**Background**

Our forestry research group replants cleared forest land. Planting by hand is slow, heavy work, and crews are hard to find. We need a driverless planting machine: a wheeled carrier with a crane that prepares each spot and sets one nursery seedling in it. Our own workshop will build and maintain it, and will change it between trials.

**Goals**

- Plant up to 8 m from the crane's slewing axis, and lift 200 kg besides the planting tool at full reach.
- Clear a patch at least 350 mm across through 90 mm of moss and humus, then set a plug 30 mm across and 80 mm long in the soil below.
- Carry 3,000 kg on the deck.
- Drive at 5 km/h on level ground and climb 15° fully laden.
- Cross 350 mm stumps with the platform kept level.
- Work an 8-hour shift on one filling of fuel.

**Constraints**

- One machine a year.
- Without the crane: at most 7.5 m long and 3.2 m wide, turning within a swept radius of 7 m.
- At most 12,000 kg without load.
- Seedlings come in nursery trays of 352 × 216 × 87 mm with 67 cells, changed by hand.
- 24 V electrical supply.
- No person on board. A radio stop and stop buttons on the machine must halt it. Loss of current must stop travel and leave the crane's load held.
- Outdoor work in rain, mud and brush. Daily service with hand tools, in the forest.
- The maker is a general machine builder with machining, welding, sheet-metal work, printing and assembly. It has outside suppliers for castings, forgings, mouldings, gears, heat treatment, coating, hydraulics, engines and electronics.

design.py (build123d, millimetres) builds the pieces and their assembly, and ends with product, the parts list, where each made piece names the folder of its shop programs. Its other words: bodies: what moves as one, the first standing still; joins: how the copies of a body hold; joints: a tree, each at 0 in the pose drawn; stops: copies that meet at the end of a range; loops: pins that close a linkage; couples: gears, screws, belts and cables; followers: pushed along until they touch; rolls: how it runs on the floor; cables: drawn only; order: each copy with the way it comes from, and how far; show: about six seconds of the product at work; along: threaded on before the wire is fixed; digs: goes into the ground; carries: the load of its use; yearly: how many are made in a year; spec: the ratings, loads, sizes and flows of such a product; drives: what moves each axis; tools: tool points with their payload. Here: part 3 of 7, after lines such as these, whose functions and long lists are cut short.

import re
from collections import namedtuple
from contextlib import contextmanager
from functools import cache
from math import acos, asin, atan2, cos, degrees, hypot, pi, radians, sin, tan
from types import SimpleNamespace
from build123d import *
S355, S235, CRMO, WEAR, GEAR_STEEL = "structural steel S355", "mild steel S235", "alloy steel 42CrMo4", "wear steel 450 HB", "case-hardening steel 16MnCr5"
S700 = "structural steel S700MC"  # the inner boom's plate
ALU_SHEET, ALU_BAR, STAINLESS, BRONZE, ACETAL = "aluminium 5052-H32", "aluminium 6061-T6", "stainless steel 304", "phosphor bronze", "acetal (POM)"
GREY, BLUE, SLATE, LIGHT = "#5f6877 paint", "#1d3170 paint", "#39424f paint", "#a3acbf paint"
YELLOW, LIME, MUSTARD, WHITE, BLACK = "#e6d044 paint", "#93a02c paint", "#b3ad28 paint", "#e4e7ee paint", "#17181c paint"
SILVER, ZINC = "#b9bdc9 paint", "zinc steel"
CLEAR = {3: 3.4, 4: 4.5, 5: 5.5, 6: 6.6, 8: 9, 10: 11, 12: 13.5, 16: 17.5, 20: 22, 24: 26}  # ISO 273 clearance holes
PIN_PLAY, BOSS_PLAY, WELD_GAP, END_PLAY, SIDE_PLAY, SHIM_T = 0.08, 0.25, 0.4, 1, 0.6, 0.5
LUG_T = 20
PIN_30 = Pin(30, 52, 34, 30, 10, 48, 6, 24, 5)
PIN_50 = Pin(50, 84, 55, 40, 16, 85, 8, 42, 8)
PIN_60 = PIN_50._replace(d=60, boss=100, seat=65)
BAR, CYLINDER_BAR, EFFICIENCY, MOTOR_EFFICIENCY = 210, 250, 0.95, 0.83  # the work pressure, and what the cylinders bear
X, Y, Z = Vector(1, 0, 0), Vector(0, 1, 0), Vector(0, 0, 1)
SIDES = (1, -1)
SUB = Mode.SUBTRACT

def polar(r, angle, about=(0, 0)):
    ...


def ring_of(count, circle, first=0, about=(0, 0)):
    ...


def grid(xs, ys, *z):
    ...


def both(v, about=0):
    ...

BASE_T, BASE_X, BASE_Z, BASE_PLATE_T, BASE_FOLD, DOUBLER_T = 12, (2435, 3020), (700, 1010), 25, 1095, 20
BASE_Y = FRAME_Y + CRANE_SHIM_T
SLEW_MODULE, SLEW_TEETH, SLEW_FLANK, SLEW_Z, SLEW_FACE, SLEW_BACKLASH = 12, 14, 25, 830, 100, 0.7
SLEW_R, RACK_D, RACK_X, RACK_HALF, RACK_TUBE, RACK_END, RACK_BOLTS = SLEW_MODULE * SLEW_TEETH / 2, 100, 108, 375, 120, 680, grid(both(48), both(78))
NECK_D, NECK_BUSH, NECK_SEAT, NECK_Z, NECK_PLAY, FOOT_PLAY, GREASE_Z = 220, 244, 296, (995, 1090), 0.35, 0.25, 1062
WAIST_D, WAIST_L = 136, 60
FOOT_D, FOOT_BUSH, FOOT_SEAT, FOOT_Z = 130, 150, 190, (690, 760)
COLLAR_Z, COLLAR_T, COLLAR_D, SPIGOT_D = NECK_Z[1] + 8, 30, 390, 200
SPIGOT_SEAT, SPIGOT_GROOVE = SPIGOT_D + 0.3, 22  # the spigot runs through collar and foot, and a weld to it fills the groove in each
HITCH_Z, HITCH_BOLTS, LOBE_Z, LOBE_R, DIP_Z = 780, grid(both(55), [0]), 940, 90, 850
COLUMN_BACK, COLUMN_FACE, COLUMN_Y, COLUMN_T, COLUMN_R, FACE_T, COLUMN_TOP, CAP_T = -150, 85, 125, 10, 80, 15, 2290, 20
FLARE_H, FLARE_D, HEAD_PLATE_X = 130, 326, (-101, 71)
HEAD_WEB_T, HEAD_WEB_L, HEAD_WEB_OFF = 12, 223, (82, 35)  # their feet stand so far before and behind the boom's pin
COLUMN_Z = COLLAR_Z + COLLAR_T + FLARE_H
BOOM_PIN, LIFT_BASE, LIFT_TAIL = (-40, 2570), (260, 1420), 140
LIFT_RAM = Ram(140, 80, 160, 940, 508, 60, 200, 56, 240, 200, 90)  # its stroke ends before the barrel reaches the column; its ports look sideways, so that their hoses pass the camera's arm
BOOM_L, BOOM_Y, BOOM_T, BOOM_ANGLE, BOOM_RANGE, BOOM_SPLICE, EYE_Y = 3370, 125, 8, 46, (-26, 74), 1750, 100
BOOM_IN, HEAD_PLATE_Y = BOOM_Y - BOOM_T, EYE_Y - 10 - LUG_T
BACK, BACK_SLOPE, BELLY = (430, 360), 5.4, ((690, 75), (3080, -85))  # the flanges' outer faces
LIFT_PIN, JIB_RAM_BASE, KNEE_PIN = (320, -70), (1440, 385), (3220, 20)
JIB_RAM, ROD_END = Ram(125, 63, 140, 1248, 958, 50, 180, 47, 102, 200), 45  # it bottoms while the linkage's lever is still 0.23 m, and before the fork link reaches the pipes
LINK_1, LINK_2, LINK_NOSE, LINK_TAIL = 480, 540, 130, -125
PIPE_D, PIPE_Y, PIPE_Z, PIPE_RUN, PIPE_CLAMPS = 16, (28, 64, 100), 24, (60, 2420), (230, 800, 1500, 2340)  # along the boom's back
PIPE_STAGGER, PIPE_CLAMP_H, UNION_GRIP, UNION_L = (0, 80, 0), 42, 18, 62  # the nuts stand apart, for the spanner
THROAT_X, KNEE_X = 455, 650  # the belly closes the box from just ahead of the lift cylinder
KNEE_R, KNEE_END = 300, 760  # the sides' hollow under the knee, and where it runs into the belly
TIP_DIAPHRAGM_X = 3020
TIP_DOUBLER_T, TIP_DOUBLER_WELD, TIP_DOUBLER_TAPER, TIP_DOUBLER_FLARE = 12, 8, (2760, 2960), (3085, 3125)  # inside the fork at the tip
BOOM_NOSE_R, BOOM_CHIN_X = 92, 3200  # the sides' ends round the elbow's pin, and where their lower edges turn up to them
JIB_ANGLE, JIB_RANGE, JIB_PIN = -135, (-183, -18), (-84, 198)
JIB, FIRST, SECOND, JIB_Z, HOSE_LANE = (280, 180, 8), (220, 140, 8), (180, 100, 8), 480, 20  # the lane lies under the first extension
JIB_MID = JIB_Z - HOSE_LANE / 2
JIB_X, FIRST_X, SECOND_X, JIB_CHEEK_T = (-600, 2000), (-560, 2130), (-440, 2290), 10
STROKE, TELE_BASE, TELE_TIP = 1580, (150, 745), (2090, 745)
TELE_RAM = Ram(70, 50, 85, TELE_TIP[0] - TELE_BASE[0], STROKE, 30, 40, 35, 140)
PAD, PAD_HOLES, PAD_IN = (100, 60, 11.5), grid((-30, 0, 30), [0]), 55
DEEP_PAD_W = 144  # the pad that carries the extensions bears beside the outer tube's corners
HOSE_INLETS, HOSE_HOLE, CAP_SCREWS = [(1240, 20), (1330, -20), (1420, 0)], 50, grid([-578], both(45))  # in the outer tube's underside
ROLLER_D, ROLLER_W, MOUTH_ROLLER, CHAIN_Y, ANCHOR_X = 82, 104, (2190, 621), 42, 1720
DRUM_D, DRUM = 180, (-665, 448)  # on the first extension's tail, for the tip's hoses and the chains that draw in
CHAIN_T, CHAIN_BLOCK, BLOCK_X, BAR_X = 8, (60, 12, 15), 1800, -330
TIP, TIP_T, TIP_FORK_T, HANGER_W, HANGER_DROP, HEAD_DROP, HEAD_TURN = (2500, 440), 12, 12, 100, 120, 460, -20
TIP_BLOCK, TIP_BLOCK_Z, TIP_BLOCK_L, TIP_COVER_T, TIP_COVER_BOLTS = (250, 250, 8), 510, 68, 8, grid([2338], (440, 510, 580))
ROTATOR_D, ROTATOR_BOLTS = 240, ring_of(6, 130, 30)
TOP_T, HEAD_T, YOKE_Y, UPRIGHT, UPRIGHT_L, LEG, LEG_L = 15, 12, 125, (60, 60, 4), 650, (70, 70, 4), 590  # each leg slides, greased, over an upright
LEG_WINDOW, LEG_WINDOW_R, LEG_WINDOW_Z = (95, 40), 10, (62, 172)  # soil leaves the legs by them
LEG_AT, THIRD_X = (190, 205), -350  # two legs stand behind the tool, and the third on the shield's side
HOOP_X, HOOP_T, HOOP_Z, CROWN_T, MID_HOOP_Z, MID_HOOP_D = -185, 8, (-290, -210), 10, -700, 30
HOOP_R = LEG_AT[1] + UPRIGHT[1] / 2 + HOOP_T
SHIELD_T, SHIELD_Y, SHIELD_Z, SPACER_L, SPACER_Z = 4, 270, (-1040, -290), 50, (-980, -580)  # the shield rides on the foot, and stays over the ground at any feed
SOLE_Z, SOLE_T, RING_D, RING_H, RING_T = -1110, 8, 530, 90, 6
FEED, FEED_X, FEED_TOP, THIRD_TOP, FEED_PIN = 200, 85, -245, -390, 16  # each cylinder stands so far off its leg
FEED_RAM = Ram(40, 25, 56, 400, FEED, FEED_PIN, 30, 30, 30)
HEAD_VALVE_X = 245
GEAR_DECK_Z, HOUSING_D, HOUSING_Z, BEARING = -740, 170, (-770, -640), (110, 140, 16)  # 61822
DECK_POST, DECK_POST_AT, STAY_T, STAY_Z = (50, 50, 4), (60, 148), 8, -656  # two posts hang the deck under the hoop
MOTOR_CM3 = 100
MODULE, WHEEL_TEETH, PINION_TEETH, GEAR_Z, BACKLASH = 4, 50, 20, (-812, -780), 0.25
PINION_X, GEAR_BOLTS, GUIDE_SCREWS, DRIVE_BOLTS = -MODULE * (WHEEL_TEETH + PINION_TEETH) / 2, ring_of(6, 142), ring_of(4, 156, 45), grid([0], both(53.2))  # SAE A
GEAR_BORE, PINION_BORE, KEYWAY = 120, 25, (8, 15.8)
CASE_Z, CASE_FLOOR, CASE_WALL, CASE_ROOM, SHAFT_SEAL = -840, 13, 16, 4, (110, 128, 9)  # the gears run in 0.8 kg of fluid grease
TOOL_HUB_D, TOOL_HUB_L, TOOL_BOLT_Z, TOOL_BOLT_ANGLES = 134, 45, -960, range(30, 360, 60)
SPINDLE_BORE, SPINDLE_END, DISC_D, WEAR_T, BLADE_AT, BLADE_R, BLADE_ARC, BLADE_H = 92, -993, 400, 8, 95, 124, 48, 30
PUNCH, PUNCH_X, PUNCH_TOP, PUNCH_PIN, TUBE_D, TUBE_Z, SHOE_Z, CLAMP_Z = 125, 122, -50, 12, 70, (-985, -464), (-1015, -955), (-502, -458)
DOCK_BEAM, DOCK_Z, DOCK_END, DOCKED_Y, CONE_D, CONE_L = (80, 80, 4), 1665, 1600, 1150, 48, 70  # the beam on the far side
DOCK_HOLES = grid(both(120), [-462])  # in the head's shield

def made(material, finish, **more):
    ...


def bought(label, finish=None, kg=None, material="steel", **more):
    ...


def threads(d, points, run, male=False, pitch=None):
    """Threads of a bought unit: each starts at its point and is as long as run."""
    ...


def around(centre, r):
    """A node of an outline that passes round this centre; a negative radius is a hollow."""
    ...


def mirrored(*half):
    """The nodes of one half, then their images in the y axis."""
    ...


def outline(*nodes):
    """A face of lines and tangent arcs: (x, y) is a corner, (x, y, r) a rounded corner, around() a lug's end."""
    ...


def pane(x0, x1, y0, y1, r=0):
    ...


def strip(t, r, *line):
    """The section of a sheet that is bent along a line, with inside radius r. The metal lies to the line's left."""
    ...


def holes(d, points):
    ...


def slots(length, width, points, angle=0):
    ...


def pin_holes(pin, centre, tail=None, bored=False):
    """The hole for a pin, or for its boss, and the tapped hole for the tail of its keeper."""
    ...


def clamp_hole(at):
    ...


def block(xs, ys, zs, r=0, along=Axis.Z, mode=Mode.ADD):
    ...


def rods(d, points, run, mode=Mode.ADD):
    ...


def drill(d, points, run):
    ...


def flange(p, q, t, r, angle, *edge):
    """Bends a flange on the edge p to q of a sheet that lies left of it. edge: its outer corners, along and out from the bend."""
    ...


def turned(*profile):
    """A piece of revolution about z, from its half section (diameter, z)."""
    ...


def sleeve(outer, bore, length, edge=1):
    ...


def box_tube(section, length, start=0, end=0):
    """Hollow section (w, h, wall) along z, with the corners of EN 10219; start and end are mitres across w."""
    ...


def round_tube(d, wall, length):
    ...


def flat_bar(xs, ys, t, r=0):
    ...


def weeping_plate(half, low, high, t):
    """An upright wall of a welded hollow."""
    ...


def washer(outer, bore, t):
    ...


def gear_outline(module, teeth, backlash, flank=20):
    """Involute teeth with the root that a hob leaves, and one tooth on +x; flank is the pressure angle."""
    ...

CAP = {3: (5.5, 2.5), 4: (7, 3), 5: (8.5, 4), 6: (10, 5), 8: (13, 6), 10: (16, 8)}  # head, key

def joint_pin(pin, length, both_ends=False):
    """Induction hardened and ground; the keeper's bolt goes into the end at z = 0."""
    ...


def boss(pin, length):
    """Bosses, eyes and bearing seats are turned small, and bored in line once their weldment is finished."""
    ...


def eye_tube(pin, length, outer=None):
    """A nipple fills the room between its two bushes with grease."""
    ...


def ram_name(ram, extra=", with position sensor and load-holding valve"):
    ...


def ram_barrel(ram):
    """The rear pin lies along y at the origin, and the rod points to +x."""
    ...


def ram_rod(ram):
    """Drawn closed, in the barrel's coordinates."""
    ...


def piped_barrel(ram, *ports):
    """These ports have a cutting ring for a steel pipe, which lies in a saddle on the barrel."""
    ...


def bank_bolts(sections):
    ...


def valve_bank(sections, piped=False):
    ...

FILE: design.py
def slew_tooth_gap():
    """One gap, about +x: involute flanks, which run on straight below the base circle into a full round root. The teeth are too large for the hob, and are milled."""
    base, tip, root = SLEW_R * cos(radians(SLEW_FLANK)), SLEW_R + SLEW_MODULE + 1, SLEW_R - 1.25 * SLEW_MODULE
    unroll = lambda r: tan(acos(min(base / r, 1))) - acos(min(base / r, 1))
    half = lambda r: (pi * SLEW_MODULE / 2 + SLEW_BACKLASH) / (2 * SLEW_R) - unroll(SLEW_R) + unroll(r)
    centre = root / (1 - sin(half(base)))
    flank = [Vector(polar(r, degrees(half(r)))) for r in (base + (tip - base) * (k / 10) ** 2 for k in range(11))]
    foot, image = Vector(polar(centre * cos(half(base)), degrees(half(base)))), lambda p: Vector(p.X, -p.Y)
    sides = [edge for side in (lambda p: p, image) for edge in (Edge.make_line(side(foot), side(flank[0])), Edge.make_spline([side(p) for p in flank]))]
    return Face(Wire([*sides, Edge.make_three_point_arc(foot, (root, 0), image(foot)), Edge.make_three_point_arc(flank[-1], (tip, 0), image(flank[-1]))]))


def slew_spindle_blank(waist=True, stock=0):
    """stock: left on the foot's journal, which is hardened and ground."""
    foot, neck, tip, (low, high), end = FOOT_D - FOOT_PLAY + stock, NECK_D - NECK_PLAY, 2 * SLEW_R + 2 * SLEW_MODULE, both(SLEW_FACE / 2, SLEW_Z), FOOT_Z[0] - 1
    behind = [(tip, high), (WAIST_D, high), (WAIST_D, high + WAIST_L)] if waist else [(tip, high + WAIST_L)]
    return turned((20, end), (foot - stock - 4, end), (foot, end + 2 + stock / 2), (foot, low), (tip, low), *behind, (neck, NECK_Z[0]), (neck, COLLAR_Z), (SPIGOT_D, COLLAR_Z),
                  (SPIGOT_D, COLUMN_Z), (0, COLUMN_Z), (0, end + 50), (17.5, end + 50), (17.5, end + 40), (20, end + 40))


@made(CRMO, "steel")
def make_slew_spindle():
    with BuildPart() as part:
        add(slew_spindle_blank())
        with BuildSketch(Plane.XY.offset(SLEW_Z - SLEW_FACE / 2)):
            with PolarLocations(0, SLEW_TEETH, 180 / SLEW_TEETH):
                add(slew_tooth_gap())
        extrude(amount=SLEW_FACE, mode=SUB)
    return part.part


@made(S355, ZINC)
def make_spindle_washer():
    return washer(FOOT_SEAT - 10, CLEAR[20], 12)


RACK_NAME = f"slewing cylinder with rack piston {RACK_D} x 560, module {SLEW_MODULE}, {SLEW_FLANK} degree flanks, {CYLINDER_BAR} bar, with O-rings at both seats, position sensor and load-holding valve"
RACK_FLANGE = BASE_Y + BASE_T


@bought(RACK_NAME, BLACK, 38, threads=threads(16, [(0, 0, RACK_END)], -Z * 19) + threads(16, [(0, 0, -RACK_END)], Z * 19))
def make_slew_barrel():
    """Along z; the pinion stands at -x."""
    with BuildPart() as part:
        rods(RACK_TUBE, [(0, 0, -RACK_END)], Z * 2 * RACK_END)
        with BuildSketch(Plane.XY.offset(RACK_FLANGE)):
            RectangleRounded(140, 200, 22)
            holes(CLEAR[16], RACK_BOLTS)
        extrude(amount=18)
        drill(RACK_D + 0.1, [(0, 0, 20 - RACK_END)], Z * (2 * RACK_END - 40))
        drill(2 * SLEW_R + 2 * SLEW_MODULE + 8, [(-RACK_X, -RACK_TUBE, 0)], Y * 2 * RACK_TUBE)
        drill(16, [(0, 0, RACK_END)], -Z * 19)
        drill(16, [(0, 0, -RACK_END)], Z * 19)
    return part.part


@bought(RACK_NAME, "steel", 42)
def make_slew_rack():
    pitch, line, m, lean = pi * SLEW_MODULE, SLEW_R - RACK_X, SLEW_MODULE, tan(radians(SLEW_FLANK))
    gap = [(line - m, pitch / 4 + m * lean), (line + 1.25 * m, pitch / 4 - 1.25 * m * lean)]
    teeth = [(x, k * pitch + s * z) for k in range(-9, 10) for s, side in ((-1, gap), (1, gap[::-1])) for x, z in side]
    with BuildPart() as part:
        rods(RACK_D, [(0, 0, -RACK_HALF)], Z * 2 * RACK_HALF)
        with BuildSketch(Plane.XZ):
            add(outline((-RACK_D, teeth[0][1] - 20), *teeth, (-RACK_D, teeth[-1][1] + 20)))
        extrude(amount=RACK_D, both=True, mode=SUB)
    return part.part


@made(S235, "#23272f paint")
def make_slew_guard():
    """It ties the ends of the two barrels, and its slotted tongue lies between them: y is up, and z points away from the machine."""
    top, half, r, length = RACK_TUBE / 2 - 16, RACK_X - RACK_TUBE / 2 + 14, 12, RACK_END - RACK_FLANGE - 44
    with BuildPart() as part:
        with BuildSketch():
            add(outline(around((-RACK_X, 0), 40), around((RACK_X, 0), 40), (half, top), (-half, top)))
            holes(CLEAR[16], grid(both(RACK_X), [0]))
        extrude(amount=8)
        flange((half, top), (-half, top), 8, r, -90, (0, length), (2 * half, length))
        for x in both(24):
            block(both(12, x), (top, top + 30), (-60, -length + 6), 11, Axis.Y, SUB)
    return part.part


@bought("clevis hitch with 30 mm pin, two bolts M16", BLACK, 7)
def make_hitch():
    with BuildPart() as part:
        block(both(80), both(55), (0, 16), 12)
        for y in both(38):
            block(both(34), both(9, y), (10, 125), 8, Axis.Y)
        rods(30, [(0, -60, 85)], Y * 140)
        drill(CLEAR[16], HITCH_BOLTS, Z * 16)
    return part.part


# ---------------------------------------------------------------- column
@made(S355, SLATE)
def make_column_collar():
    bore, groove = SPIGOT_SEAT, SPIGOT_GROOVE
    return turned((bore + 4, 0), (COLLAR_D - 4, 0), (COLLAR_D, 2), (COLLAR_D, COLLAR_T - 2), (COLLAR_D - 4, COLLAR_T), (bore + 1.4 * groove, COLLAR_T), (bore, COLLAR_T - groove), (bore, 2))


@made(S355, SLATE)
def make_column_foot():
    base, bore, groove = COLLAR_D - 10, SPIGOT_SEAT, SPIGOT_GROOVE
    return turned((bore + 44, 0), (base, 0), (base, 30), (FLARE_D + 10, 85), (FLARE_D, FLARE_H - 2), (FLARE_D - 4, FLARE_H),
                  (bore + 1.4 * groove, FLARE_H), (bore, FLARE_H - groove), (bore, 30), (bore + 44, 8))


@made(S355, SLATE)
def make_column_shell():
    front = COLUMN_FACE - FACE_T
    with BuildPart() as part:
        with BuildSketch():
            add(strip(COLUMN_T, COLUMN_R, (front, COLUMN_Y), (COLUMN_BACK, COLUMN_Y), (COLUMN_BACK, -COLUMN_Y), (front, -COLUMN_Y)))
        extrude(amount=COLUMN_TOP - COLUMN_Z)
    return part.part


@made(S355, SLATE)
def make_column_face():
    return weeping_plate(COLUMN_Y - 3, COLUMN_Z, COLUMN_TOP, FACE_T)

@made(S355, SLATE)
def make_column_cap():
    x, y, r = COLUMN_BACK + 3, COLUMN_Y - 3, COLUMN_R + COLUMN_T - 3
    with BuildPart() as part:
        with BuildSketch():
            add(outline((x, -y, r), (COLUMN_FACE - 3, -y), (COLUMN_FACE - 3, y), (x, y, r)))
        extrude(amount=CAP_T)
    return part.part


@made(S355, SLATE)
def make_column_head_plate():
    with BuildPart() as part:
        with BuildSketch():
            add(outline(*((x, COLUMN_TOP + CAP_T) for x in HEAD_PLATE_X), around(BOOM_PIN, 82)))
            pin_holes(PIN_60, BOOM_PIN)
        extrude(amount=LUG_T)
    return part.part


@made(S355, SLATE)
def make_column_head_web():  # two close the head to a box between cap and eye, which carries the slewing torque
    return weeping_plate(HEAD_PLATE_Y, 0, HEAD_WEB_L, HEAD_WEB_T)


@made(S355, SLATE)
def make_boom_eye():
    return eye_tube(PIN_60, 2 * EYE_Y)


@made(S355, SLATE)
def make_lift_lug():  # in line with the column's side wall
    with BuildPart() as part:
        with BuildSketch():
            add(outline((COLUMN_FACE, 1290), around(LIFT_BASE, 58), (COLUMN_FACE, 1720)))
            pin_holes(PIN_60, LIFT_BASE, LIFT_TAIL, bored=True)
            clamp_hole(polar(PIN_60.tail, 200, LIFT_BASE))
        extrude(amount=LUG_T)
    return part.part


@made(CRMO, "steel")
def make_lift_pin():
    return joint_pin(PIN_60, LIFT_RAM.eye + 2 * END_PLAY + 2 * LUG_T)


@bought(ram_name(LIFT_RAM), "#23272f paint", 50)
def make_lift_barrel():
    return ram_barrel(LIFT_RAM)


@bought(ram_name(LIFT_RAM), "chrome", 42)
def make_lift_rod():
    return ram_rod(LIFT_RAM)


LIP = 12  # the sides stand over the flanges, for the welds
BACK_PLANE = Pos(BACK[0], 0, BACK[1]) * Rot(0, BACK_SLOPE, 0)
BACK_SPLICE, BACK_END = 1150, 2620
BELLY_SLOPE = degrees(atan2(BELLY[0][1] - BELLY[1][1], BELLY[1][0] - BELLY[0][0]))
BOOM_TAILS = {"root": 35, "lift": 40, "cylinder": 215, "elbow": 205}


def back(x, over=0):
    return x, BACK[1] + over - (x - BACK[0]) * tan(radians(BACK_SLOPE))


def belly(x, under=0):
    return x, BELLY[0][1] - under - (x - BELLY[0][0]) * tan(radians(BELLY_SLOPE))


@made(S700, SLATE)
def make_boom_root_side():
    knee = around(polar(KNEE_R, -90 - BELLY_SLOPE, belly(KNEE_END, LIP)), -KNEE_R)
    with BuildPart() as part:
        with BuildSketch():
            add(outline(around((0, 0), 100), around(LIFT_PIN, 88), knee, belly(BOOM_SPLICE, LIP), back(BOOM_SPLICE, LIP), (*back(1620, LIP), 100),
                        around(JIB_RAM_BASE, 72), (*back(1120, LIP), 200), (*back(BACK[0], LIP), 200), (190, 328, 200), (-10, 170, 200)))
            pin_holes(PIN_60, (0, 0), BOOM_TAILS["root"])
            pin_holes(PIN_60, LIFT_PIN, BOOM_TAILS["lift"])
            pin_holes(PIN_50, JIB_RAM_BASE, BOOM_TAILS["cylinder"])
        extrude(amount=BOOM_T)
    return part.part


@made(S700, SLATE)
def make_boom_tip_side():
    with BuildPart() as part:
        with BuildSketch():
            add(outline(belly(BOOM_SPLICE, LIP), (*belly(BOOM_CHIN_X, LIP), 200), around((BOOM_L, 0), BOOM_NOSE_R), (*back(3150, LIP), 300), back(BOOM_SPLICE, LIP)))
            pin_holes(PIN_60, (BOOM_L, 0), BOOM_TAILS["elbow"])
            pin_holes(PIN_50, KNEE_PIN)
        extrude(amount=BOOM_T)
    return part.part


@made(S700, SLATE)
def make_boom_tip_doubler():  # carries the links' force where the flanges have ended, and tapers out inside the box
    (tail, full), (narrow, wide), edge = TIP_DOUBLER_TAPER, TIP_DOUBLER_FLARE, LIP - TIP_DOUBLER_WELD
    lower, upper = ([line(full, -BOOM_T - 0.1), (*line(narrow, -BOOM_T - 0.1), 50), (*line(wide, edge), 50)] for line in (belly, back))
    with BuildPart() as part:
        with BuildSketch():
            add(outline(around((tail, (belly(tail)[1] + back(tail)[1]) / 2), 30), *lower, (*belly(BOOM_CHIN_X, edge), 200), around((BOOM_L, 0), BOOM_NOSE_R - TIP_DOUBLER_WELD), *upper[::-1]))
            pin_holes(PIN_60, (BOOM_L, 0))
            pin_holes(PIN_50, KNEE_PIN)
            holes(12, [polar(PIN_60.tail, BOOM_TAILS["elbow"], (BOOM_L, 0))])  # room for the tip of the keeper's screw
        extrude(amount=TIP_DOUBLER_T)
    return part.part


def clamp_screws(start, end):
    return [(x, s * (a + b) / 2, 0) for x in PIPE_CLAMPS if start < x < end for s in SIDES for a, b in zip(PIPE_Y, PIPE_Y[1:])]


@made(S700, SLATE)
def make_boom_root_flange():
    """In the plane of the boom's back."""
    with BuildPart() as part:
        with BuildSketch(Plane.XZ):
            add(strip(BOOM_T, 20, (BACK_SPLICE, 0), (0, 0), (-225, -70), (-390, -225)))
        extrude(amount=BOOM_IN, both=True)
        drill(6, clamp_screws(0, BACK_SPLICE), -Z * BOOM_T)
    return part.part


@made(S700, SLATE)
def make_boom_tip_flange():
    with BuildPart() as part:
        with BuildSketch():
            add(pane(BACK_SPLICE, BACK_END, *both(BOOM_IN)))
            holes(6, clamp_screws(BACK_SPLICE, BACK_END))
        extrude(amount=BOOM_T)
    return part.part


@made(S700, SLATE)
def make_boom_belly_flange():
    return flat_bar((0, (BELLY[1][0] - BELLY[0][0]) // 10 * 10), both(BOOM_IN), BOOM_T)


THROAT_SLOPE = 37


def throat(x, over=0):
    return x, belly(KNEE_X - 4)[1] + (x - KNEE_X + 4) * tan(radians(THROAT_SLOPE)) + over / cos(radians(THROAT_SLOPE))


@made(S700, SLATE)
def make_boom_throat_flange():
    with BuildPart() as part:
        with BuildSketch(Plane.XZ):
            add(strip(BOOM_T, 20, throat(THROAT_X), throat(KNEE_X - 4), BELLY[0]))
        extrude(amount=BOOM_IN, both=True)
    return part.part


@made(S700, SLATE)
def make_boom_diaphragm():  # at the belly's knee
    x = BELLY[0][0] - 20
    return weeping_plate(BOOM_IN, belly(x, -BOOM_T)[1] + 0.1, back(x + BOOM_T, -BOOM_T)[1] - 0.1, BOOM_T)


@made(S700, SLATE)
def make_boom_root_diaphragm():  # closes the box
    return weeping_plate(BOOM_IN, throat(THROAT_X + BOOM_T, BOOM_T)[1] + 0.1, back(THROAT_X + BOOM_T, -BOOM_T)[1] - 0.1, BOOM_T)


@made(S700, SLATE)
def make_boom_tip_diaphragm():  # keeps the box square when the outer boom twists it, and the rain out
    x = TIP_DIAPHRAGM_X
    return flat_bar(both(BOOM_IN - TIP_DOUBLER_T), (belly(x, -BOOM_T)[1] + 0.1, back(x + BOOM_T, -BOOM_T)[1] - 0.1), BOOM_T)


@made(S355, SLATE)
def make_boom_boss():
    return boss(PIN_60, BOOM_Y - EYE_Y - END_PLAY)


@made(S355, SLATE)
def make_boom_cylinder_boss():
    return boss(PIN_50, BOOM_Y - JIB_RAM.base / 2 - END_PLAY)


@made(S355, SLATE)
def make_link_eye():
    return eye_tube(PIN_50, 2 * BOOM_Y + 10)


@made(CRMO, "steel")
def make_boom_pin():
    return joint_pin(PIN_60, 2 * BOOM_Y)


@made(CRMO, "steel")
def make_boom_cylinder_pin():
    return joint_pin(PIN_50, 2 * BOOM_Y)


@made(STAINLESS, "stainless steel")
def make_boom_pipe():
    return round_tube(PIPE_D, 2, PIPE_RUN[1] - PIPE_RUN[0])


@bought("pipe clamp for three 16 mm pipes, with cover plate", ZINC, 0.15, "PP and steel")
def make_pipe_clamp():
    pitch = PIPE_Y[1] - PIPE_Y[0]
    with BuildPart() as part:
        block(both(16), both(pitch + 13), (0, PIPE_CLAMP_H), 3)
        drill(PIPE_D, grid([-16], (-pitch, 0, pitch), PIPE_Z), X * 32)
        drill(CLEAR[6], grid([0], both(pitch / 2)), Z * PIPE_CLAMP_H)
    return part.part


@bought("cutting-ring union 16S, ISO 8434-1, with the hose's swivel nut", ZINC, 0.2)
def make_pipe_union():
    """From the end of its pipe."""
    with BuildPart() as part:
        rods(24, [(0, 0, -UNION_GRIP)], Z * UNION_L)
        for z, across_flats, length in ((-UNION_GRIP, 30, 20), (7, 27, 10), (UNION_L - UNION_GRIP - 20, 30, 20)):
            with BuildSketch(Plane.XY.offset(z)):
                RegularPolygon(across_flats / 2, 6, major_radius=False, rotation=30)
            extrude(amount=length)
        drill(PIPE_D, [(0, 0, 0)], -Z * UNION_GRIP)
        drill(PIPE_D - 4, [(0, 0, 0)], Z * UNION_L)
    return part.part


@bought(ram_name(JIB_RAM), YELLOW, 42)
def make_boom_barrel():
    return piped_barrel(JIB_RAM, 1)


@bought(ram_name(JIB_RAM), "chrome", 29)
def make_boom_rod():
    ram = JIB_RAM
    with BuildPart() as part:
        rods(ram.bore - 0.1, [(ram.tail + 11, 0, 0)], X * (ram.bore / 3))
        rods(ram.rod, [(ram.tail + 11, 0, 0)], X * (ram.closed - ram.tail - 11 - ROD_END))
    return part.part


@bought(ram_name(JIB_RAM), YELLOW, 6)
def make_boom_rod_eye():
    """A cross tube on a neck, which is screwed onto the rod; drawn closed."""
    ram = JIB_RAM
    with BuildPart() as part:
        rods(PIN_50.boss + 4, [(ram.closed, -ram.eye / 2, 0)], Y * ram.eye)
        rods(ram.rod + 20, [(ram.closed, 0, 0)], -X * (ram.nose - 2))
        drill(ram.rod, [(ram.closed - ROD_END, 0, 0)], -X * ram.nose)
        drill(ram.pin + 0.1, [(ram.closed, -ram.eye / 2, 0)], Y * ram.eye)
    return part.part


# ---------------------------------------------------------------- elbow links
LINK_Y, FORK_Y, NOSE_Y, HEEL_Y = BOOM_Y + 5 + END_PLAY, 41, JIB_RAM.eye / 2 + END_PLAY, 70


@made(S355, SLATE)
def make_outer_link():
    with BuildPart() as part:
        with BuildSketch():
            add(outline(around((0, 0), 50), around((LINK_1 / 2, -730), -700), around((LINK_1, 0), 50), around((LINK_1 / 2, 730), -700)))
            pin_holes(PIN_50, (0, 0), 0, bored=True)
            pin_holes(PIN_50, (LINK_1, 0), 180, bored=True)
        extrude(amount=LUG_T)
    return part.part


@made(S355, SLATE)
def make_fork_link_plate():
    with BuildPart() as part:
        with BuildSketch():
            add(outline(around((0, 0), 62), around((LINK_2, 0), 64)))
            pin_holes(PIN_50, (0, 0))
            pin_holes(PIN_50, (LINK_2, 0))
        extrude(amount=LUG_T)
    return part.part


@made(S355, SLATE)
def make_fork_link_nose():  # welded on the knuckle's eye, on each side of the cylinder's wide rod eye
    nose = (LINK_2 + LINK_NOSE, 0)
    with BuildPart() as part:
        with BuildSketch():
            add(outline(around((LINK_2, 0), 60), around(polar(PIN_50.tail, LINK_TAIL, nose), 18), around(nose, 52)))
            pin_holes(PIN_50, (LINK_2, 0))
            pin_holes(PIN_50, nose, LINK_TAIL, bored=True)
            clamp_hole((LINK_2 + LINK_NOSE / 2, 30))
        extrude(amount=LUG_T)
    return part.part


@made(S355, SLATE)
def make_fork_link_eye():
    return eye_tube(PIN_50, 2 * HEEL_Y)


@made(CRMO, "steel")
def make_link_pin():
    return joint_pin(PIN_50, 2 * (LINK_Y + LUG_T), both_ends=True)


@made(CRMO, "steel")
def make_rod_eye_pin():
    return joint_pin(PIN_50, 2 * (NOSE_Y + LUG_T))


# ---------------------------------------------------------------- outer boom and telescope
JIB_Y = JIB[1] / 2 + JIB_CHEEK_T
COLLAR_Y = FIRST[1] / 2 + JIB_CHEEK_T
JIB_TOP, (JIB_UNDER, JIB_OVER), JIB_TAIL = 690, both(JIB[0] / 2, JIB_MID), -850
BAND, BAND_R, BAND_Y, BAND_Z = (8, 150), 16, JIB[1] / 2 + 8, (JIB_UNDER - 9, JIB_OVER - 25)
CAP_W, CAP_SHEET = JIB[1] - 2, 4
STOP_X, STOP_H, STOP_STEP, CHANNEL_T = (410, 580), 130, 35, 6
SADDLE_X, SADDLE_Y, SADDLE_Z = (660, 880), 128, (JIB_UNDER - 70, JIB_OVER - 30)  # the middle collar
CHEEK_END, DUCT_END, DUCT_H, DUCT_T = SADDLE_X[0] - 10, 1735, 46, 3
CHANNEL_TOP = JIB_UNDER + 0.5  # the legs of stop and duct stand on the tube's rounded corners


def boom_tube(section, xs, tail, mouth):
    """All four walls are tapped for the screws that peg the slide pads."""
    length = xs[1] - xs[0]
    with BuildPart() as part:
        add(box_tube(section, length))
        for z in [PAD_IN] * tail + [length - PAD_IN] * mouth:
            drill(8, [(-section[0], 0, z + x) for x, _ in PAD_HOLES], X * 2 * section[0])
            drill(8, [(0, -section[1], z + x) for x, _ in PAD_HOLES], Y * 2 * section[1])
    return part.part


def underside(points):
    """In the outer tube's coordinates."""
    return [Vector(-JIB[0] / 2, -y, x - JIB_X[0]) for x, y in points]


@made(S355, SLATE)
def make_outer_boom_tube():
    with BuildPart() as part:
        add(boom_tube(JIB, JIB_X, False, True))
        drill(HOSE_HOLE, underside(HOSE_INLETS), X * JIB[2])
        drill(8, underside(CAP_SCREWS), X * JIB[2])
    return part.part


@made(S355, SLATE)
def make_first_extension():
    return boom_tube(FIRST, FIRST_X, True, True)


@made(S355, SLATE)
def make_second_extension():
    return boom_tube(SECOND, SECOND_X, True, False)


@made(S355, SLATE)
def make_outer_boom_cheek():
    with BuildPart() as part:
        with BuildSketch():
            add(outline(around((0, 0), 78), (170, 280, 200), (CHEEK_END, JIB_UNDER + 22), (CHEEK_END, JIB_TOP, 20), (260, JIB_TOP, 60), around(TELE_BASE, 44), (20, JIB_TOP, 60), (JIB_TAIL, JIB_TOP, 15), (JIB_TAIL, 440, 15),
                        (JIB_TAIL + 85, JIB_UNDER - 8, 15), (-250, JIB_UNDER - 8, 80)))
            pin_holes(PIN_60, (0, 0))
            pin_holes(PIN_50, JIB_PIN, 110)
            pin_holes(PIN_30, TELE_BASE, 235)
            holes(44, [(JIB_TAIL + 110, 560)])
        extrude(amount=JIB_CHEEK_T)
    return part.part


@made(S235, "#46556c paint")
def make_tail_cap():  # it comes off for the hoses and chains
    under = JIB_UNDER - CAP_SHEET
    with BuildPart() as part:
        with BuildSketch():
            add(strip(CAP_SHEET, 8, (JIB_X[0] + 60, JIB_TOP - 8), (JIB_TAIL + 8, JIB_TOP - 8), (JIB_TAIL + 8, 443), (JIB_TAIL + 89, under), (JIB_X[0] + 60, under)))
        extrude(amount=CAP_W)
        drill(CLEAR[8], [(x, under, CAP_W / 2 + y) for x, y in CAP_SCREWS], Y * CAP_SHEET)
    return part.part


@made(S355, "#2b323d paint")
def make_boom_band():
    with BuildPart() as part:
        with BuildSketch():
            add(strip(BAND[0], BAND_R, (-BAND_Y, BAND_Z[1]), (-BAND_Y, BAND_Z[0]), (BAND_Y, BAND_Z[0]), (BAND_Y, BAND_Z[1])))
        extrude(amount=BAND[1])
    return part.part


def channel(t, half, zs, length):
    """Its back lies at the lower height, and its legs rise to the other."""
    with BuildPart() as part:
        with BuildSketch():
            add(strip(t, 2 * t, (-half, zs[1]), (-half, zs[0]), (half, zs[0]), (half, zs[1])))
        extrude(amount=length)
    return part.part


@made(S235, YELLOW)
def make_boom_stop():  # the hoses from the elbow run through it
    return channel(CHANNEL_T, JIB[1] / 2 - 6, (JIB_UNDER - STOP_H, CHANNEL_TOP), STOP_X[1] - STOP_X[0])


@made(S355, "#2b323d paint")
def make_middle_collar_half():  # two are welded along the middle: the brake can't fold so deep a channel
    with BuildPart() as part:
        with BuildSketch():
            add(strip(CHANNEL_T, 2 * CHANNEL_T, (0, SADDLE_Z[0]), (SADDLE_Y, SADDLE_Z[0]), (SADDLE_Y, SADDLE_Z[1])))
        extrude(amount=SADDLE_X[1] - SADDLE_X[0] - 2 * CHANNEL_T)
    return part.part


@made(S355, "#2b323d paint")
def make_middle_collar_end():
    (low, high), y, gap = SADDLE_Z, JIB[1] / 2, 76
    with BuildPart() as part:
        with BuildSketch():
            add(outline(*mirrored((SADDLE_Y - 2, low + 2, 16), (SADDLE_Y - 2, high), (y, high), (y, JIB_UNDER), (gap, JIB_UNDER), (gap, JIB_UNDER - DUCT_H + DUCT_T, 6))))
        extrude(amount=CHANNEL_T)
    return part.part


@made(S235, SLATE)
def make_hose_duct():
    return channel(DUCT_T, JIB[1] / 2 - 9, (JIB_UNDER - DUCT_H, CHANNEL_TOP), DUCT_END - SADDLE_X[1])


@made(S235, YELLOW)
def make_boom_stop_plate():
    """It steps out toward the middle collar."""
    back, x = JIB_UNDER - STOP_H, STOP_X[1]
    with BuildPart() as part:
        with BuildSketch():
            add(strip(CHANNEL_T, CHANNEL_T, (x + 70, back - STOP_STEP), (x - 40, back - STOP_STEP), (x - 40 - STOP_STEP, back), (x - 130, back)))
        extrude(amount=JIB[1] - 20)
    return part.part


@made(S355, SLATE)
def make_heel_boss():
    return boss(PIN_50, JIB_Y - HEEL_Y - END_PLAY)


@made(CRMO, "steel")
def make_heel_pin():
    return joint_pin(PIN_50, 2 * JIB_Y)


@made(S355, SLATE)
def make_telescope_base_boss():
    return boss(PIN_30, JIB_Y - TELE_RAM.eye / 2 - END_PLAY)


@made(S355, LIGHT)
def make_telescope_rod_boss():
    return boss(PIN_30, COLLAR_Y - TELE_RAM.eye / 2 - END_PLAY)


@made(S355, LIGHT)
def make_roller_boss():
    return boss(PIN_30, COLLAR_Y - ROLLER_W / 2)


@made(CRMO, "steel")
def make_telescope_base_pin():
    return joint_pin(PIN_30, 2 * JIB_Y)


@made(CRMO, "steel")
def make_collar_pin():
    return joint_pin(PIN_30, 2 * COLLAR_Y)


@made(CRMO, "steel")
def make_tip_pin():
    return joint_pin(PIN_30, HANGER_W + 2 * END_PLAY + 2 * TIP_FORK_T)


@made(CRMO, "steel")
def make_tail_roller_pin():
    return joint_pin(PIN_30, FIRST[1] - 2 * FIRST[2])


@made(S355, LIGHT)
def make_collar_plate():
    with BuildPart() as part:
        with BuildSketch():
            add(outline((JIB_X[1] + 8, 385, 15), (2200, 385, 40), (2250, 560, 60), around(MOUTH_ROLLER, 60), around(TELE_TIP, 58), (JIB_X[1] + 8, 640, 30)))
            pin_holes(PIN_30, TELE_TIP, 270)
            pin_holes(PIN_30, MOUTH_ROLLER, 270)
            slots(82, 22, [(FIRST_X[1] - PAD_IN, JIB_Z)])  # round the pads' bolts
        extrude(amount=JIB_CHEEK_T)
    return part.part


@made(S355, SLATE)
def make_tail_roller_ear():
    with BuildPart() as part:
        with BuildSketch():
            add(outline((FIRST_X[0] + 45, 390), (FIRST_X[0] + 45, 560), (FIRST_X[0] - 15, 560), around(DRUM, 58)))
            pin_holes(PIN_30, DRUM, 0, bored=True)
            holes(12, [(FIRST_X[0] + PAD_IN + PAD_HOLES[0][0], JIB_Z)])  # room for the tip of a pad's screw
        extrude(amount=JIB_CHEEK_T)
    return part.part


@made(BRONZE, "bronze")
def make_chain_roller():
    return sleeve(ROLLER_D, PIN_30.d + 0.1, ROLLER_W - 2 * SIDE_PLAY)


@made(ACETAL, "white plastic")
def make_hose_drum():
    return sleeve(DRUM_D, PIN_30.d + 0.3, ROLLER_W - 2 * SIDE_PLAY)


@made(S355, SLATE)
def make_chain_anchor():
    with BuildPart() as part:
        with BuildSketch():
            add(outline((-68, JIB_OVER), (68, JIB_OVER), (68, JIB_OVER + 80, 15), (-68, JIB_OVER + 80, 15)))
            holes(13, grid(both(CHAIN_Y), [MOUTH_ROLLER[1] + ROLLER_D / 2 + 4]))
        extrude(amount=12)
    return part.part


@made(S355, SLATE)
def make_chain_block():  # the chains' end links and adjusters are not drawn
    return flat_bar((0, CHAIN_BLOCK[0]), both(CHAIN_BLOCK[2] / 2), CHAIN_BLOCK[1])


@made(S355, SLATE)
def make_chain_lug():  # on the second extension's tail
    (x, _), (length, t, height) = SECOND_X, CHAIN_BLOCK
    low, high = both(height / 2, DRUM[1] + (DRUM_D + CHAIN_T) / 2)
    with BuildPart() as part:
        with BuildSketch():
            add(outline((x, high - length), (x, high), (x - length, high), (x - length, low)))
        extrude(amount=t)
    return part.part


@made(S355, SLATE)
def make_chain_bar():
    return flat_bar((0, 40), both(SECOND[1] / 2), CHAIN_T)


def slide_pad(hole, t=PAD[2], width=PAD[1]):
    """Caught between two tubes and pegged by three screws, which don't clamp it; it is faced or shimmed to suit the tubes."""
    with BuildPart() as part:
        with BuildSketch():
            RectangleRounded(PAD[0], width, 6)
            holes(hole, PAD_HOLES)
        extrude(amount=t)
    return part.part


@made(ACETAL, "white plastic")
def make_mouth_pad():
    return slide_pad(8.5)


@made(ACETAL, "white plastic")
def make_tail_pad():
    return slide_pad(CAP[8][0] - 0.1)  # pushed onto the screws' knurled heads, which keep it in place until the outer tube does


@made(ACETAL, "white plastic")
def make_deep_mouth_pad():
    return slide_pad(8.5, PAD[2] + HOSE_LANE, DEEP_PAD_W)


@made("PA12", "grey plastic")
def make_tail_shoe():  # the first extension's lower tail pad, which bridges the hoses and chains
    with BuildPart() as part:
        block(both(PAD[0] / 2), both(72), (0, PAD[2] + HOSE_LANE), 6)
        block(both(PAD[0]), both(50), (9, 50), 2, Axis.X, SUB)
        drill(CAP[8][0] - 0.1, PAD_HOLES, Z * 9)
    return part.part


@bought(ram_name(TELE_RAM), BLACK, 26)
def make_telescope_barrel():
    return piped_barrel(TELE_RAM, 0, 1)


@bought(ram_name(TELE_RAM), "chrome", 29)
def make_telescope_rod():
    return ram_rod(TELE_RAM)


@made(S355, SLATE)
def make_tip_plate():
    with BuildPart() as part:
        with BuildSketch():
            add(outline(*mirrored((80, 270, 30), (135, 375, 30), (135, 645, 20))))
            slots(90, 50, [(0, JIB_Z + 20)], 90)
        extrude(amount=TIP_T)
    return part.part


@made(S355, "#23272f paint")
def make_tip_fork_plate():
    x = SECOND_X[1] + TIP_T
    with BuildPart() as part:
        with BuildSketch():
            add(outline((x, 400), around(TIP, 50), (x, 575)))
            pin_holes(PIN_30, TIP, 150, bored=True)
        extrude(amount=TIP_FORK_T)
    return part.part


TIP_BLOCK_X = SECOND_X[1] + TIP_T


@made(S355, "#23272f paint")
def make_tip_block():
    with BuildPart() as part:
        add(box_tube(TIP_BLOCK, TIP_BLOCK_L))
        drill(10, [(z - TIP_BLOCK_Z, -TIP_BLOCK[1], x - TIP_BLOCK_X) for x, z in TIP_COVER_BOLTS], Y * 2 * TIP_BLOCK[1])
    return part.part


@made(S355, WHITE)
def make_tip_cover():  # guards the pin and the hoses
    x = TIP_BLOCK_X + 14
    with BuildPart() as part:
        with BuildSketch():
            add(outline((x, 400, 15), (2440, 400, 60), around((2545, 500), 45), (2440, 650, 50), (x, 635, 15)))
            holes(CLEAR[10], TIP_COVER_BOLTS)
            holes(36, [(2545, 500)])
        extrude(amount=TIP_COVER_T)
    return part.part


@bought("rotator link with crossed 30 mm eyes and swing dampers", BLACK, 14)
def make_hanger():
    with BuildPart() as part:
        rods(124, [(0, -HANGER_W / 2, 0)], Y * HANGER_W)  # the dampers' drums
        rods(104, [(-HANGER_W / 2, 0, -HANGER_DROP)], X * HANGER_W)
        block(both(42), both(42), (-HANGER_DROP, 0), 12)
        drill(PIN_30.d, [(0, -HANGER_W / 2, 0)], Y * HANGER_W)
        drill(PIN_30.d, [(-HANGER_W / 2, 0, -HANGER_DROP)], X * HANGER_W)
    return part.part


ROTATOR = "hydraulic vane motor (rotator) 45 kN, 1500 N m at 210 bar, with angle encoder, holding valve, and oil passages and a 12-way slip ring through its shaft"
ROTATOR_EAR = HANGER_W / 2 + END_PLAY + TIP_FORK_T
ROTATOR_TAIL_WAY = (Y - Z).normalized()
ROTATOR_TAIL = [Vector(ROTATOR_EAR, 0, -HANGER_DROP) + ROTATOR_TAIL_WAY * PIN_30.tail]


@bought(ROTATOR, BLACK, 34, threads=threads(6, ROTATOR_TAIL, -X * TIP_FORK_T))
def make_rotator_housing():
    d = ROTATOR_D
    with BuildPart() as part:
        add(turned((0, -178), (d - 44, -178), (d - 14, -190), (d - 14, -285), (d, -285), (d, -335), (d - 14, -335), (d - 30, -380), (180, -415), (130.2, -415), (130.2, -385), (90.1, -385),
                   (90.1, -330), (140, -330), (140, -260), (0, -260)))
        block((d / 2 - 30, d / 2 + 22), both(52), (-312, -205), 8, Axis.X)  # port block with the holding valve
        rods(16, [(*p, -178) for p in ring_of(8, d - 66, 22.5)], Z * 6)  # the lid's screws
        for x in (ROTATOR_EAR - TIP_FORK_T, -ROTATOR_EAR):
            with BuildSketch(Plane.YZ.offset(x)):
                add(outline((-68, -185), (68, -185), around((0, -HANGER_DROP), 54)))
                holes(PIN_30.d + 0.1, [(0, -HANGER_DROP)])
            extrude(amount=TIP_FORK_T)
        drill(6, ROTATOR_TAIL, -X * TIP_FORK_T)
    return part.part


@bought(ROTATOR, BLACK, 10, threads=threads(16, [(*p, -HEAD_DROP) for p in ROTATOR_BOLTS], Z * 26))
def make_rotator_shaft():
    with BuildPart() as part:
        add(turned((0, -260.2), (139.8, -260.2), (139.8, -329.8), (90, -329.8), (90, -390), (130, -390), (130, 30 - HEAD_DROP), (170, 30 - HEAD_DROP), (170, -HEAD_DROP), (0, -HEAD_DROP)))
        drill(16, [(*p, -HEAD_DROP) for p in ROTATOR_BOLTS], Z * 26)
    return part.part


# ---------------------------------------------------------------- planting head: cage
HEAD_GREY = "#8891a6 paint"
UPRIGHT_FACE, LEG_FACE, CROWN_Z = UPRIGHT[0] / 2, LEG[0] / 2, HOOP_Z[1] + CROWN_T
LEGS = [(LEG_AT[0], LEG_AT[1], FEED_TOP), (LEG_AT[0], -LEG_AT[1], FEED_TOP), (THIRD_X, 0, THIRD_TOP)]  # each leg's axis, at the height of its cylinder's upper eye
FEED_END, RING_X = -FEED_RAM.closed - FEED, THIRD_X + LEG_FACE + RING_D / 2 + 0.5
SHIELD_X = THIRD_X - LEG_FACE - SPACER_L - SHIELD_T
WHEEL_ROOM, PINION_ROOM = (MODULE * (teeth + 2) / 2 + CASE_ROOM for teeth in (WHEEL_TEETH, PINION_TEETH))
CASE_BOLTS = [polar(r + CASE_WALL / 2, s * angle, (x, 0)) for x, r, angle in ((0, WHEEL_ROOM, 30), (0, WHEEL_ROOM, 100), (PINION_X, PINION_ROOM, 140)) for s in SIDES]
SENSED = ", with position sensor"


@made(S355, HEAD_GREY)
def make_head_top_plate():
    y = YOKE_Y + HEAD_T + 8
    with BuildPart() as part:
        with BuildSketch():
            add(outline(around((0, 0), 88), (10, -y, 20), (320, -y, 20), (320, y, 20), (10, y, 20)))
            holes(CLEAR[16], ROTATOR_BOLTS)
            holes(10, [(HEAD_VALVE_X + v, u) for u, v in bank_bolts(3)])
        extrude(amount=TOP_T)
    return part.part


@made(S355, HEAD_GREY)
def make_yoke_cheek():
    with BuildPart() as part:
        with BuildSketch():
            add(outline((-40, CROWN_Z), (190, CROWN_Z), (190, -TOP_T), (50, -TOP_T), (50, -110, 40)))
            holes(40, [(PUNCH_X, PUNCH_TOP)])  # for the socket on the punch's bolt
        extrude(amount=HEAD_T)
    return part.part


@made(S355, HEAD_GREY)
def make_head_upright():
    return box_tube(UPRIGHT, UPRIGHT_L)


@made(S355, HEAD_GREY)
def make_deck_post():
    return box_tube(DECK_POST, HOOP_Z[1] - GEAR_DECK_Z)


@made(S355, HEAD_GREY)
def make_head_gear_deck():
    with BuildPart() as part:
        with BuildSketch():
            add(outline(around((PINION_X, 0), 78), (20, -180, 20), (100, -180, 20), (130, -60, 40), (130, 60, 40), (100, 180, 20), (20, 180, 20)))
            holes(HOUSING_D + WELD_GAP, [(0, 0)])
            holes(83, [(PINION_X, 0)])
            holes(12, [(PINION_X, y) for _, y in DRIVE_BOLTS])
            holes(8, CASE_BOLTS)
        extrude(amount=HEAD_T)
    return part.part


@made(S355, HEAD_GREY)
def make_housing_stay():
    y = DECK_POST_AT[1] - DECK_POST[1] / 2
    with BuildPart() as part:
        with BuildSketch():
            add(outline((-30, -100), (30, -y), (105, -y), (105, y), (30, y), (-30, 100)))
            holes(HOUSING_D + WELD_GAP, [(0, 0)])
        extrude(amount=STAY_T)
    return part.part


@made(S235, HEAD_GREY)
def make_top_hoop():
    height, inner, end = HOOP_Z[1] - HOOP_Z[0], HOOP_R - HOOP_T, LEG_AT[0] + UPRIGHT_FACE - 10
    with BuildPart() as part:
        with BuildSketch():
            add(outline(around((HOOP_X, 0), HOOP_R), (end, -HOOP_R), (end, HOOP_R)))
            add(outline(around((HOOP_X, 0), inner), (end + 1, -inner), (end + 1, inner)), mode=SUB)
        extrude(amount=height)
        drill(24, [(x, -HOOP_R, height / 2) for x in range(-140, 121, 65)], Y * 2 * HOOP_R)
    return part.part


@made(S355, "#b4bccd paint")
def make_hoop_flange():
    """The three uprights hang from it, and the yoke stands on it."""
    r, end, y = HOOP_R - 3, LEG_AT[0] + UPRIGHT_FACE + 5, YOKE_Y - 5
    with BuildPart() as part:
        with BuildSketch():
            add(outline(around((HOOP_X, 0), r), (end, -r, 8), (end, r, 8)))
            add(pane(THIRD_X + UPRIGHT_FACE + 40, -50, *both(LEG_AT[1] - UPRIGHT_FACE), 100), mode=SUB)
            add(pane(HOOP_X, end + 1, *both(y)), mode=SUB)
        extrude(amount=CROWN_T)
    return part.part


MID_HOOP_LEG = LEG_AT[0] - LEG_FACE - (SHIELD_X + SHIELD_T + MID_HOOP_D / 2 + LEG_AT[1])


@made(S235, HEAD_GREY)
def make_middle_hoop():
    r = LEG_AT[1]
    with BuildPart() as part:
        with BuildLine() as path:
            Line((0, r), (-MID_HOOP_LEG, r))
            ThreePointArc((-MID_HOOP_LEG, r), (-MID_HOOP_LEG - r, 0), (-MID_HOOP_LEG, -r))
            Line((-MID_HOOP_LEG, -r), (0, -r))
        with BuildSketch(Plane((0, r, 0), z_dir=-X)):
            Circle(MID_HOOP_D / 2)
            Circle(MID_HOOP_D / 2 - 3, mode=SUB)
        sweep(path=path.line)
    return part.part


@made(S235, "#757c92 paint")
def make_head_shield():
    with BuildPart() as part:
        with BuildSketch():
            add(pane(*both(SHIELD_Y), *SHIELD_Z, 20))
            holes(20, grid(both(210), (-560, -900)))
            holes(CONE_D + 2, DOCK_HOLES)
        extrude(amount=SHIELD_T)
    return part.part


@made(S355, HEAD_GREY)
def make_shield_spacer():
    return box_tube(UPRIGHT, SPACER_L)


def clevis_plate(pin, centre, r, *root):
    with BuildPart() as part:
        with BuildSketch():
            add(outline(*root, around(centre, r)))
            holes(pin + 0.5, [centre])
        extrude(amount=pin / 2)
    return part.part


@made(S355, HEAD_GREY)
def make_feed_top_lug():
    return clevis_plate(FEED_PIN, (FEED_X, 0), 22, (UPRIGHT_FACE, 30), (UPRIGHT_FACE, -35))

@made(S355, HEAD_GREY)
def make_third_top_lug():  # its root lies above the leg's highest place
    under = HOOP_Z[1] - THIRD_TOP
    return clevis_plate(FEED_PIN, (FEED_X, 0), 22, (UPRIGHT_FACE + 35, under), (UPRIGHT_FACE, under), (UPRIGHT_FACE, under - 70))


@made(S355, HEAD_GREY)
def make_feed_foot_lug():
    return clevis_plate(FEED_PIN, (FEED_X, FEED_END), 22, (LEG_FACE + 22, FEED_END + 28, 12), (LEG_FACE + 10, FEED_END + 130), (LEG_FACE, FEED_END + 130), (LEG_FACE, FEED_END - 25))


@made(S355, HEAD_GREY)
def make_punch_top_lug():
    return clevis_plate(PUNCH_PIN, (PUNCH_X, PUNCH_TOP), 17, (PUNCH_X + 24, -TOP_T), (PUNCH_X - 24, -TOP_T))


@bought(ram_name(FEED_RAM, SENSED), "#e2df7c paint", 2.7)
def make_feed_barrel():
    return ram_barrel(FEED_RAM)


@bought(ram_name(FEED_RAM, SENSED), "chrome", 1.7)
def make_feed_rod():
    return ram_rod(FEED_RAM)


@bought("load-sensing proportional valve, 3 sections, 60 l/min, 24 V 0.8 A coils, with port relief valves, pressure sensor and CAN node", ZINC, 21)
def make_head_valve():
    return valve_bank(3)


@bought("follow-up camera in a weatherproof case with an 800 N magnet foot, 24 V 5 W", BLACK, 0.6, "aluminium")
def make_head_camera():
    with BuildPart() as part:
        rods(50, [(0, 0, 0)], Z * 10)
        rods(14, [(0, 0, 10)], Z * 25)
        block(both(28), both(40), (35, 90), 8)
        rods(30, [(0, -40, 62)], -Y * 12)
    return part.part


# foot
@made(S355, HEAD_GREY)
def make_foot_sole():
    with BuildPart() as part:
        with BuildSketch():
            with Locations((RING_X, 0)):
                Circle(RING_D / 2 + 12)
            with Locations(*((x, y) for x, y, _ in LEGS)):
                RectangleRounded(LEG[0] + 16, LEG[1] + 16, 16)
            holes(RING_D - 50, [(RING_X, 0)])
            Circle(DISC_D / 2 + 7, mode=SUB)
        extrude(amount=SOLE_T)
    return part.part


@made(S235, HEAD_GREY)
def make_foot_ring():
    with BuildPart() as part:
        with BuildSketch(Plane.XZ):
            add(pane(RING_D / 2 - RING_T, RING_D / 2, 0, RING_H))
        revolve(axis=Axis.Z, revolution_arc=359.7)  # the seam is welded
    return part.part


@made(S355, HEAD_GREY)
def make_foot_leg():
    with BuildPart() as part:
        add(box_tube(LEG, LEG_L))
        with BuildSketch(Plane.YZ):
            with Locations(*grid([0], LEG_WINDOW_Z)):
                RectangleRounded(*LEG_WINDOW, LEG_WINDOW_R, rotation=90)
        extrude(amount=LEG[0], mode=SUB)
    return part.part


# scarifier
BEARING_Z, BEARING_SEAT = (HOUSING_Z[0] + 2, HOUSING_Z[1] - 30), BEARING[1] + 0.02  # H7: the standing rings slide in
RELIEF_Z, RELIEF_D = (BEARING_Z[0] + BEARING[2] + 2, BEARING_Z[1] - 2), BEARING[0] - 1  # between the spindle's two k5 seats
CLIP_Z, CLIP_T, CLIP_GROOVE, CLIP_SLOT = BEARING_Z[1] + BEARING[2], 2, 107.6, 2.2


def spindle_housing_blank():
    (low, high), seat, (a, b) = HOUSING_Z, BEARING_SEAT, (BEARING_Z[0] + BEARING[2], BEARING_Z[1])
    return turned((seat + 2, low), (HOUSING_D, low), (HOUSING_D, high), (seat + 2, high), (seat, high - 1), (seat, b), (seat - 8, b), (seat - 8, a), (seat, a), (seat, low + 1))


@made(S355, HEAD_GREY)
def make_spindle_housing():
    high = HOUSING_Z[1]
    with BuildPart() as part:
        add(spindle_housing_blank())
        drill(6, [(*p, high) for p in GUIDE_SCREWS], -Z * 14)
        drill(5, [(*p, high) for p in GUIDE_SCREWS], -Z * 18)
    return part.part


@bought("deep groove ball bearing 61822-2RS, 110 x 140 x 16", "steel", 0.3)
def make_bearing_outer_ring():
    return turned((BEARING[1], 0), (BEARING[1], BEARING[2]), (127, BEARING[2]), (127, 12), (130, 8), (127, 4), (127, 0))


@bought("deep groove ball bearing 61822-2RS, 110 x 140 x 16", "steel", 0.3)
def make_bearing_inner_ring():
    return turned((BEARING[0], 0), (126.9, 0), (126.9, 4), (129.9, 8), (126.9, 12), (126.9, BEARING[2]), (BEARING[0], BEARING[2]))


@bought("shaft circlip, light series SW 110 x 2, groove 107.6 x 2.2", "blackened steel", 0.02, "spring steel", flexible=True)
def make_spindle_circlip():
    with BuildPart() as part:
        add(washer(116, CLIP_GROOVE, CLIP_T))
        block((0, 70), both(6), (0, CLIP_T), mode=SUB)
    return part.part


def tool_bolt_holes(d):
    for angle in TOOL_BOLT_ANGLES:
        drill(d, [(0, 0, TOOL_BOLT_Z)], Vector(polar(TOOL_HUB_D, angle)))


def scarifier_spindle_blank():
    top, d, seat, flange_z = HOUSING_Z[1] - 4, BEARING[0] + 0.01, GEAR_BORE - 0.05, GEAR_Z[0] - 12
    return turned((SPINDLE_BORE, top), (d - 2, top), (d, top - 1), (d, BEARING_Z[0]), (seat, BEARING_Z[0]), (seat, GEAR_Z[0]), (162, GEAR_Z[0]), (162, flange_z), (d, flange_z),
                  (d, SPINDLE_END + 1), (d - 2, SPINDLE_END), (SPINDLE_BORE + 2, SPINDLE_END), (SPINDLE_BORE, SPINDLE_END + 1))


@made(S355, "blackened steel")
def make_scarifier_spindle():
    with BuildPart() as part:
        add(scarifier_spindle_blank())
        with Locations((0, 0, CLIP_Z)):
            add(washer(GEAR_BORE, CLIP_GROOVE, CLIP_SLOT), mode=SUB)
        with Locations((0, 0, RELIEF_Z[0])):
            add(washer(GEAR_BORE, RELIEF_D, RELIEF_Z[1] - RELIEF_Z[0]), mode=SUB)
        drill(8, [(*p, GEAR_Z[0]) for p in GEAR_BOLTS], -Z * 12)
        tool_bolt_holes(8)
    return part.part


@made(GEAR_STEEL, "steel")
def make_spindle_gear():
    with BuildPart() as part:
        with BuildSketch():
            add(gear_outline(MODULE, WHEEL_TEETH, BACKLASH))
            Circle(GEAR_BORE / 2, mode=SUB)
            holes(CLEAR[8], GEAR_BOLTS)
        extrude(amount=GEAR_Z[1] - GEAR_Z[0])
    return part.part


@made(GEAR_STEEL, "steel")
def make_drive_pinion():
    with BuildPart() as part:
        with BuildSketch():
            add(gear_outline(MODULE, PINION_TEETH, BACKLASH))
            Circle(PINION_BORE / 2, mode=SUB)
            add(pane(0, KEYWAY[1], *both(KEYWAY[0] / 2)), mode=SUB)  # keyway to DIN 6885
        extrude(amount=GEAR_Z[1] - GEAR_Z[0])
    return part.part


DRIVE = f"orbital motor {MOTOR_CM3} cm3, 175 bar, 230 N m, SAE A flange, 25 mm keyed shaft"
DRIVE_END = GEAR_Z[0] - GEAR_DECK_Z + 0.5


@bought(DRIVE, BLACK, 5.5, "cast iron")
def make_drive_motor():
    with BuildPart() as part:
        with BuildSketch():
            add(outline(around((0, -53.2), 14), around((0, 0), 48), around((0, 53.2), 14), around((0, 0), 48)))
            holes(CLEAR[12], DRIVE_BOLTS)
        extrude(amount=14)
        rods(82.5, [(0, 0, -6)], Z * 6)
        rods(74, [(0, 0, 14)], Z * 50)
        rods(92, [(0, 0, 64)], Z * 80)
        drill(32.1, [(0, 0, -6)], Z * 60)
    return part.part


@bought(DRIVE, "steel", 0.8, threads=threads(8, [(0, 0, DRIVE_END)], Z * 18))
def make_drive_shaft():
    shoulder = GEAR_Z[1] - GEAR_DECK_Z
    with BuildPart() as part:
        add(turned((8, DRIVE_END), (24.98, DRIVE_END), (24.98, shoulder), (32, shoulder), (32, 53.8), (0, 53.8), (0, DRIVE_END + 18), (8, DRIVE_END + 18)))
        block((10, 15.5), both(3.99), (DRIVE_END + 2, shoulder - 2))  # key
    return part.part


@made(S355, ZINC)
def make_pinion_washer():
    return washer(38, CLEAR[8], 4)


@made(WEAR, "#55585f paint")
def make_scarifier_disc():
    with BuildPart() as part:
        with BuildSketch():
            Circle(DISC_D / 2)
            Circle((BEARING[0] + WELD_GAP) / 2, mode=SUB)
            holes(80, ring_of(4, 280, 50))
        extrude(amount=WEAR_T)
    return part.part


@made(WEAR, "#55585f paint")
def make_scarifier_blade():
    with BuildPart() as part:
        with BuildSketch(Plane.XZ):
            add(pane(BLADE_R, BLADE_R + 6, -BLADE_H, 0))
        revolve(axis=Axis.Z, revolution_arc=BLADE_ARC)
    return part.part


def tool_hub_blank():
    with BuildPart() as part:
        with Locations((0, 0, SPINDLE_END + WEAR_T)):
            add(sleeve(TOOL_HUB_D, BEARING[0] + 0.2, TOOL_HUB_L))
    return part.part


@made(S355, "#55585f paint")
def make_tool_hub():  # the worn tool comes off the spindle by six bolts
    with BuildPart() as part:
        add(tool_hub_blank())
        tool_bolt_holes(CLEAR[8])
    return part.part


def case_outline(out):
    """So far outside the room that both gears turn in."""
    return outline(around((0, 0), WHEEL_ROOM + out), around((PINION_X, 0), PINION_ROOM + out))


CASE_H, CASE_BORE = GEAR_DECK_Z - HEAD_T - CASE_Z, BEARING[0] + 2


@made(ALU_BAR, "aluminium")
def make_gear_case():
    """One closed pan, set on flange sealant. A lip of its floor shields the shaft seal."""
    with BuildPart() as part:
        with BuildSketch():
            add(case_outline(CASE_WALL))
            holes(CASE_BORE, [(0, 0)])
            holes(CLEAR[8], CASE_BOLTS)
        extrude(amount=CASE_H)
        with BuildSketch(Plane.XY.offset(CASE_FLOOR)):
            add(case_outline(0))
        extrude(amount=CASE_H, mode=SUB)
        drill(SHAFT_SEAL[1], [(0, 0, CASE_FLOOR)], -Z * SHAFT_SEAL[2])
        drill(6, [(WHEEL_ROOM + CASE_WALL, 0, CASE_H / 2)], -X * 2 * CASE_WALL)
    return part.part
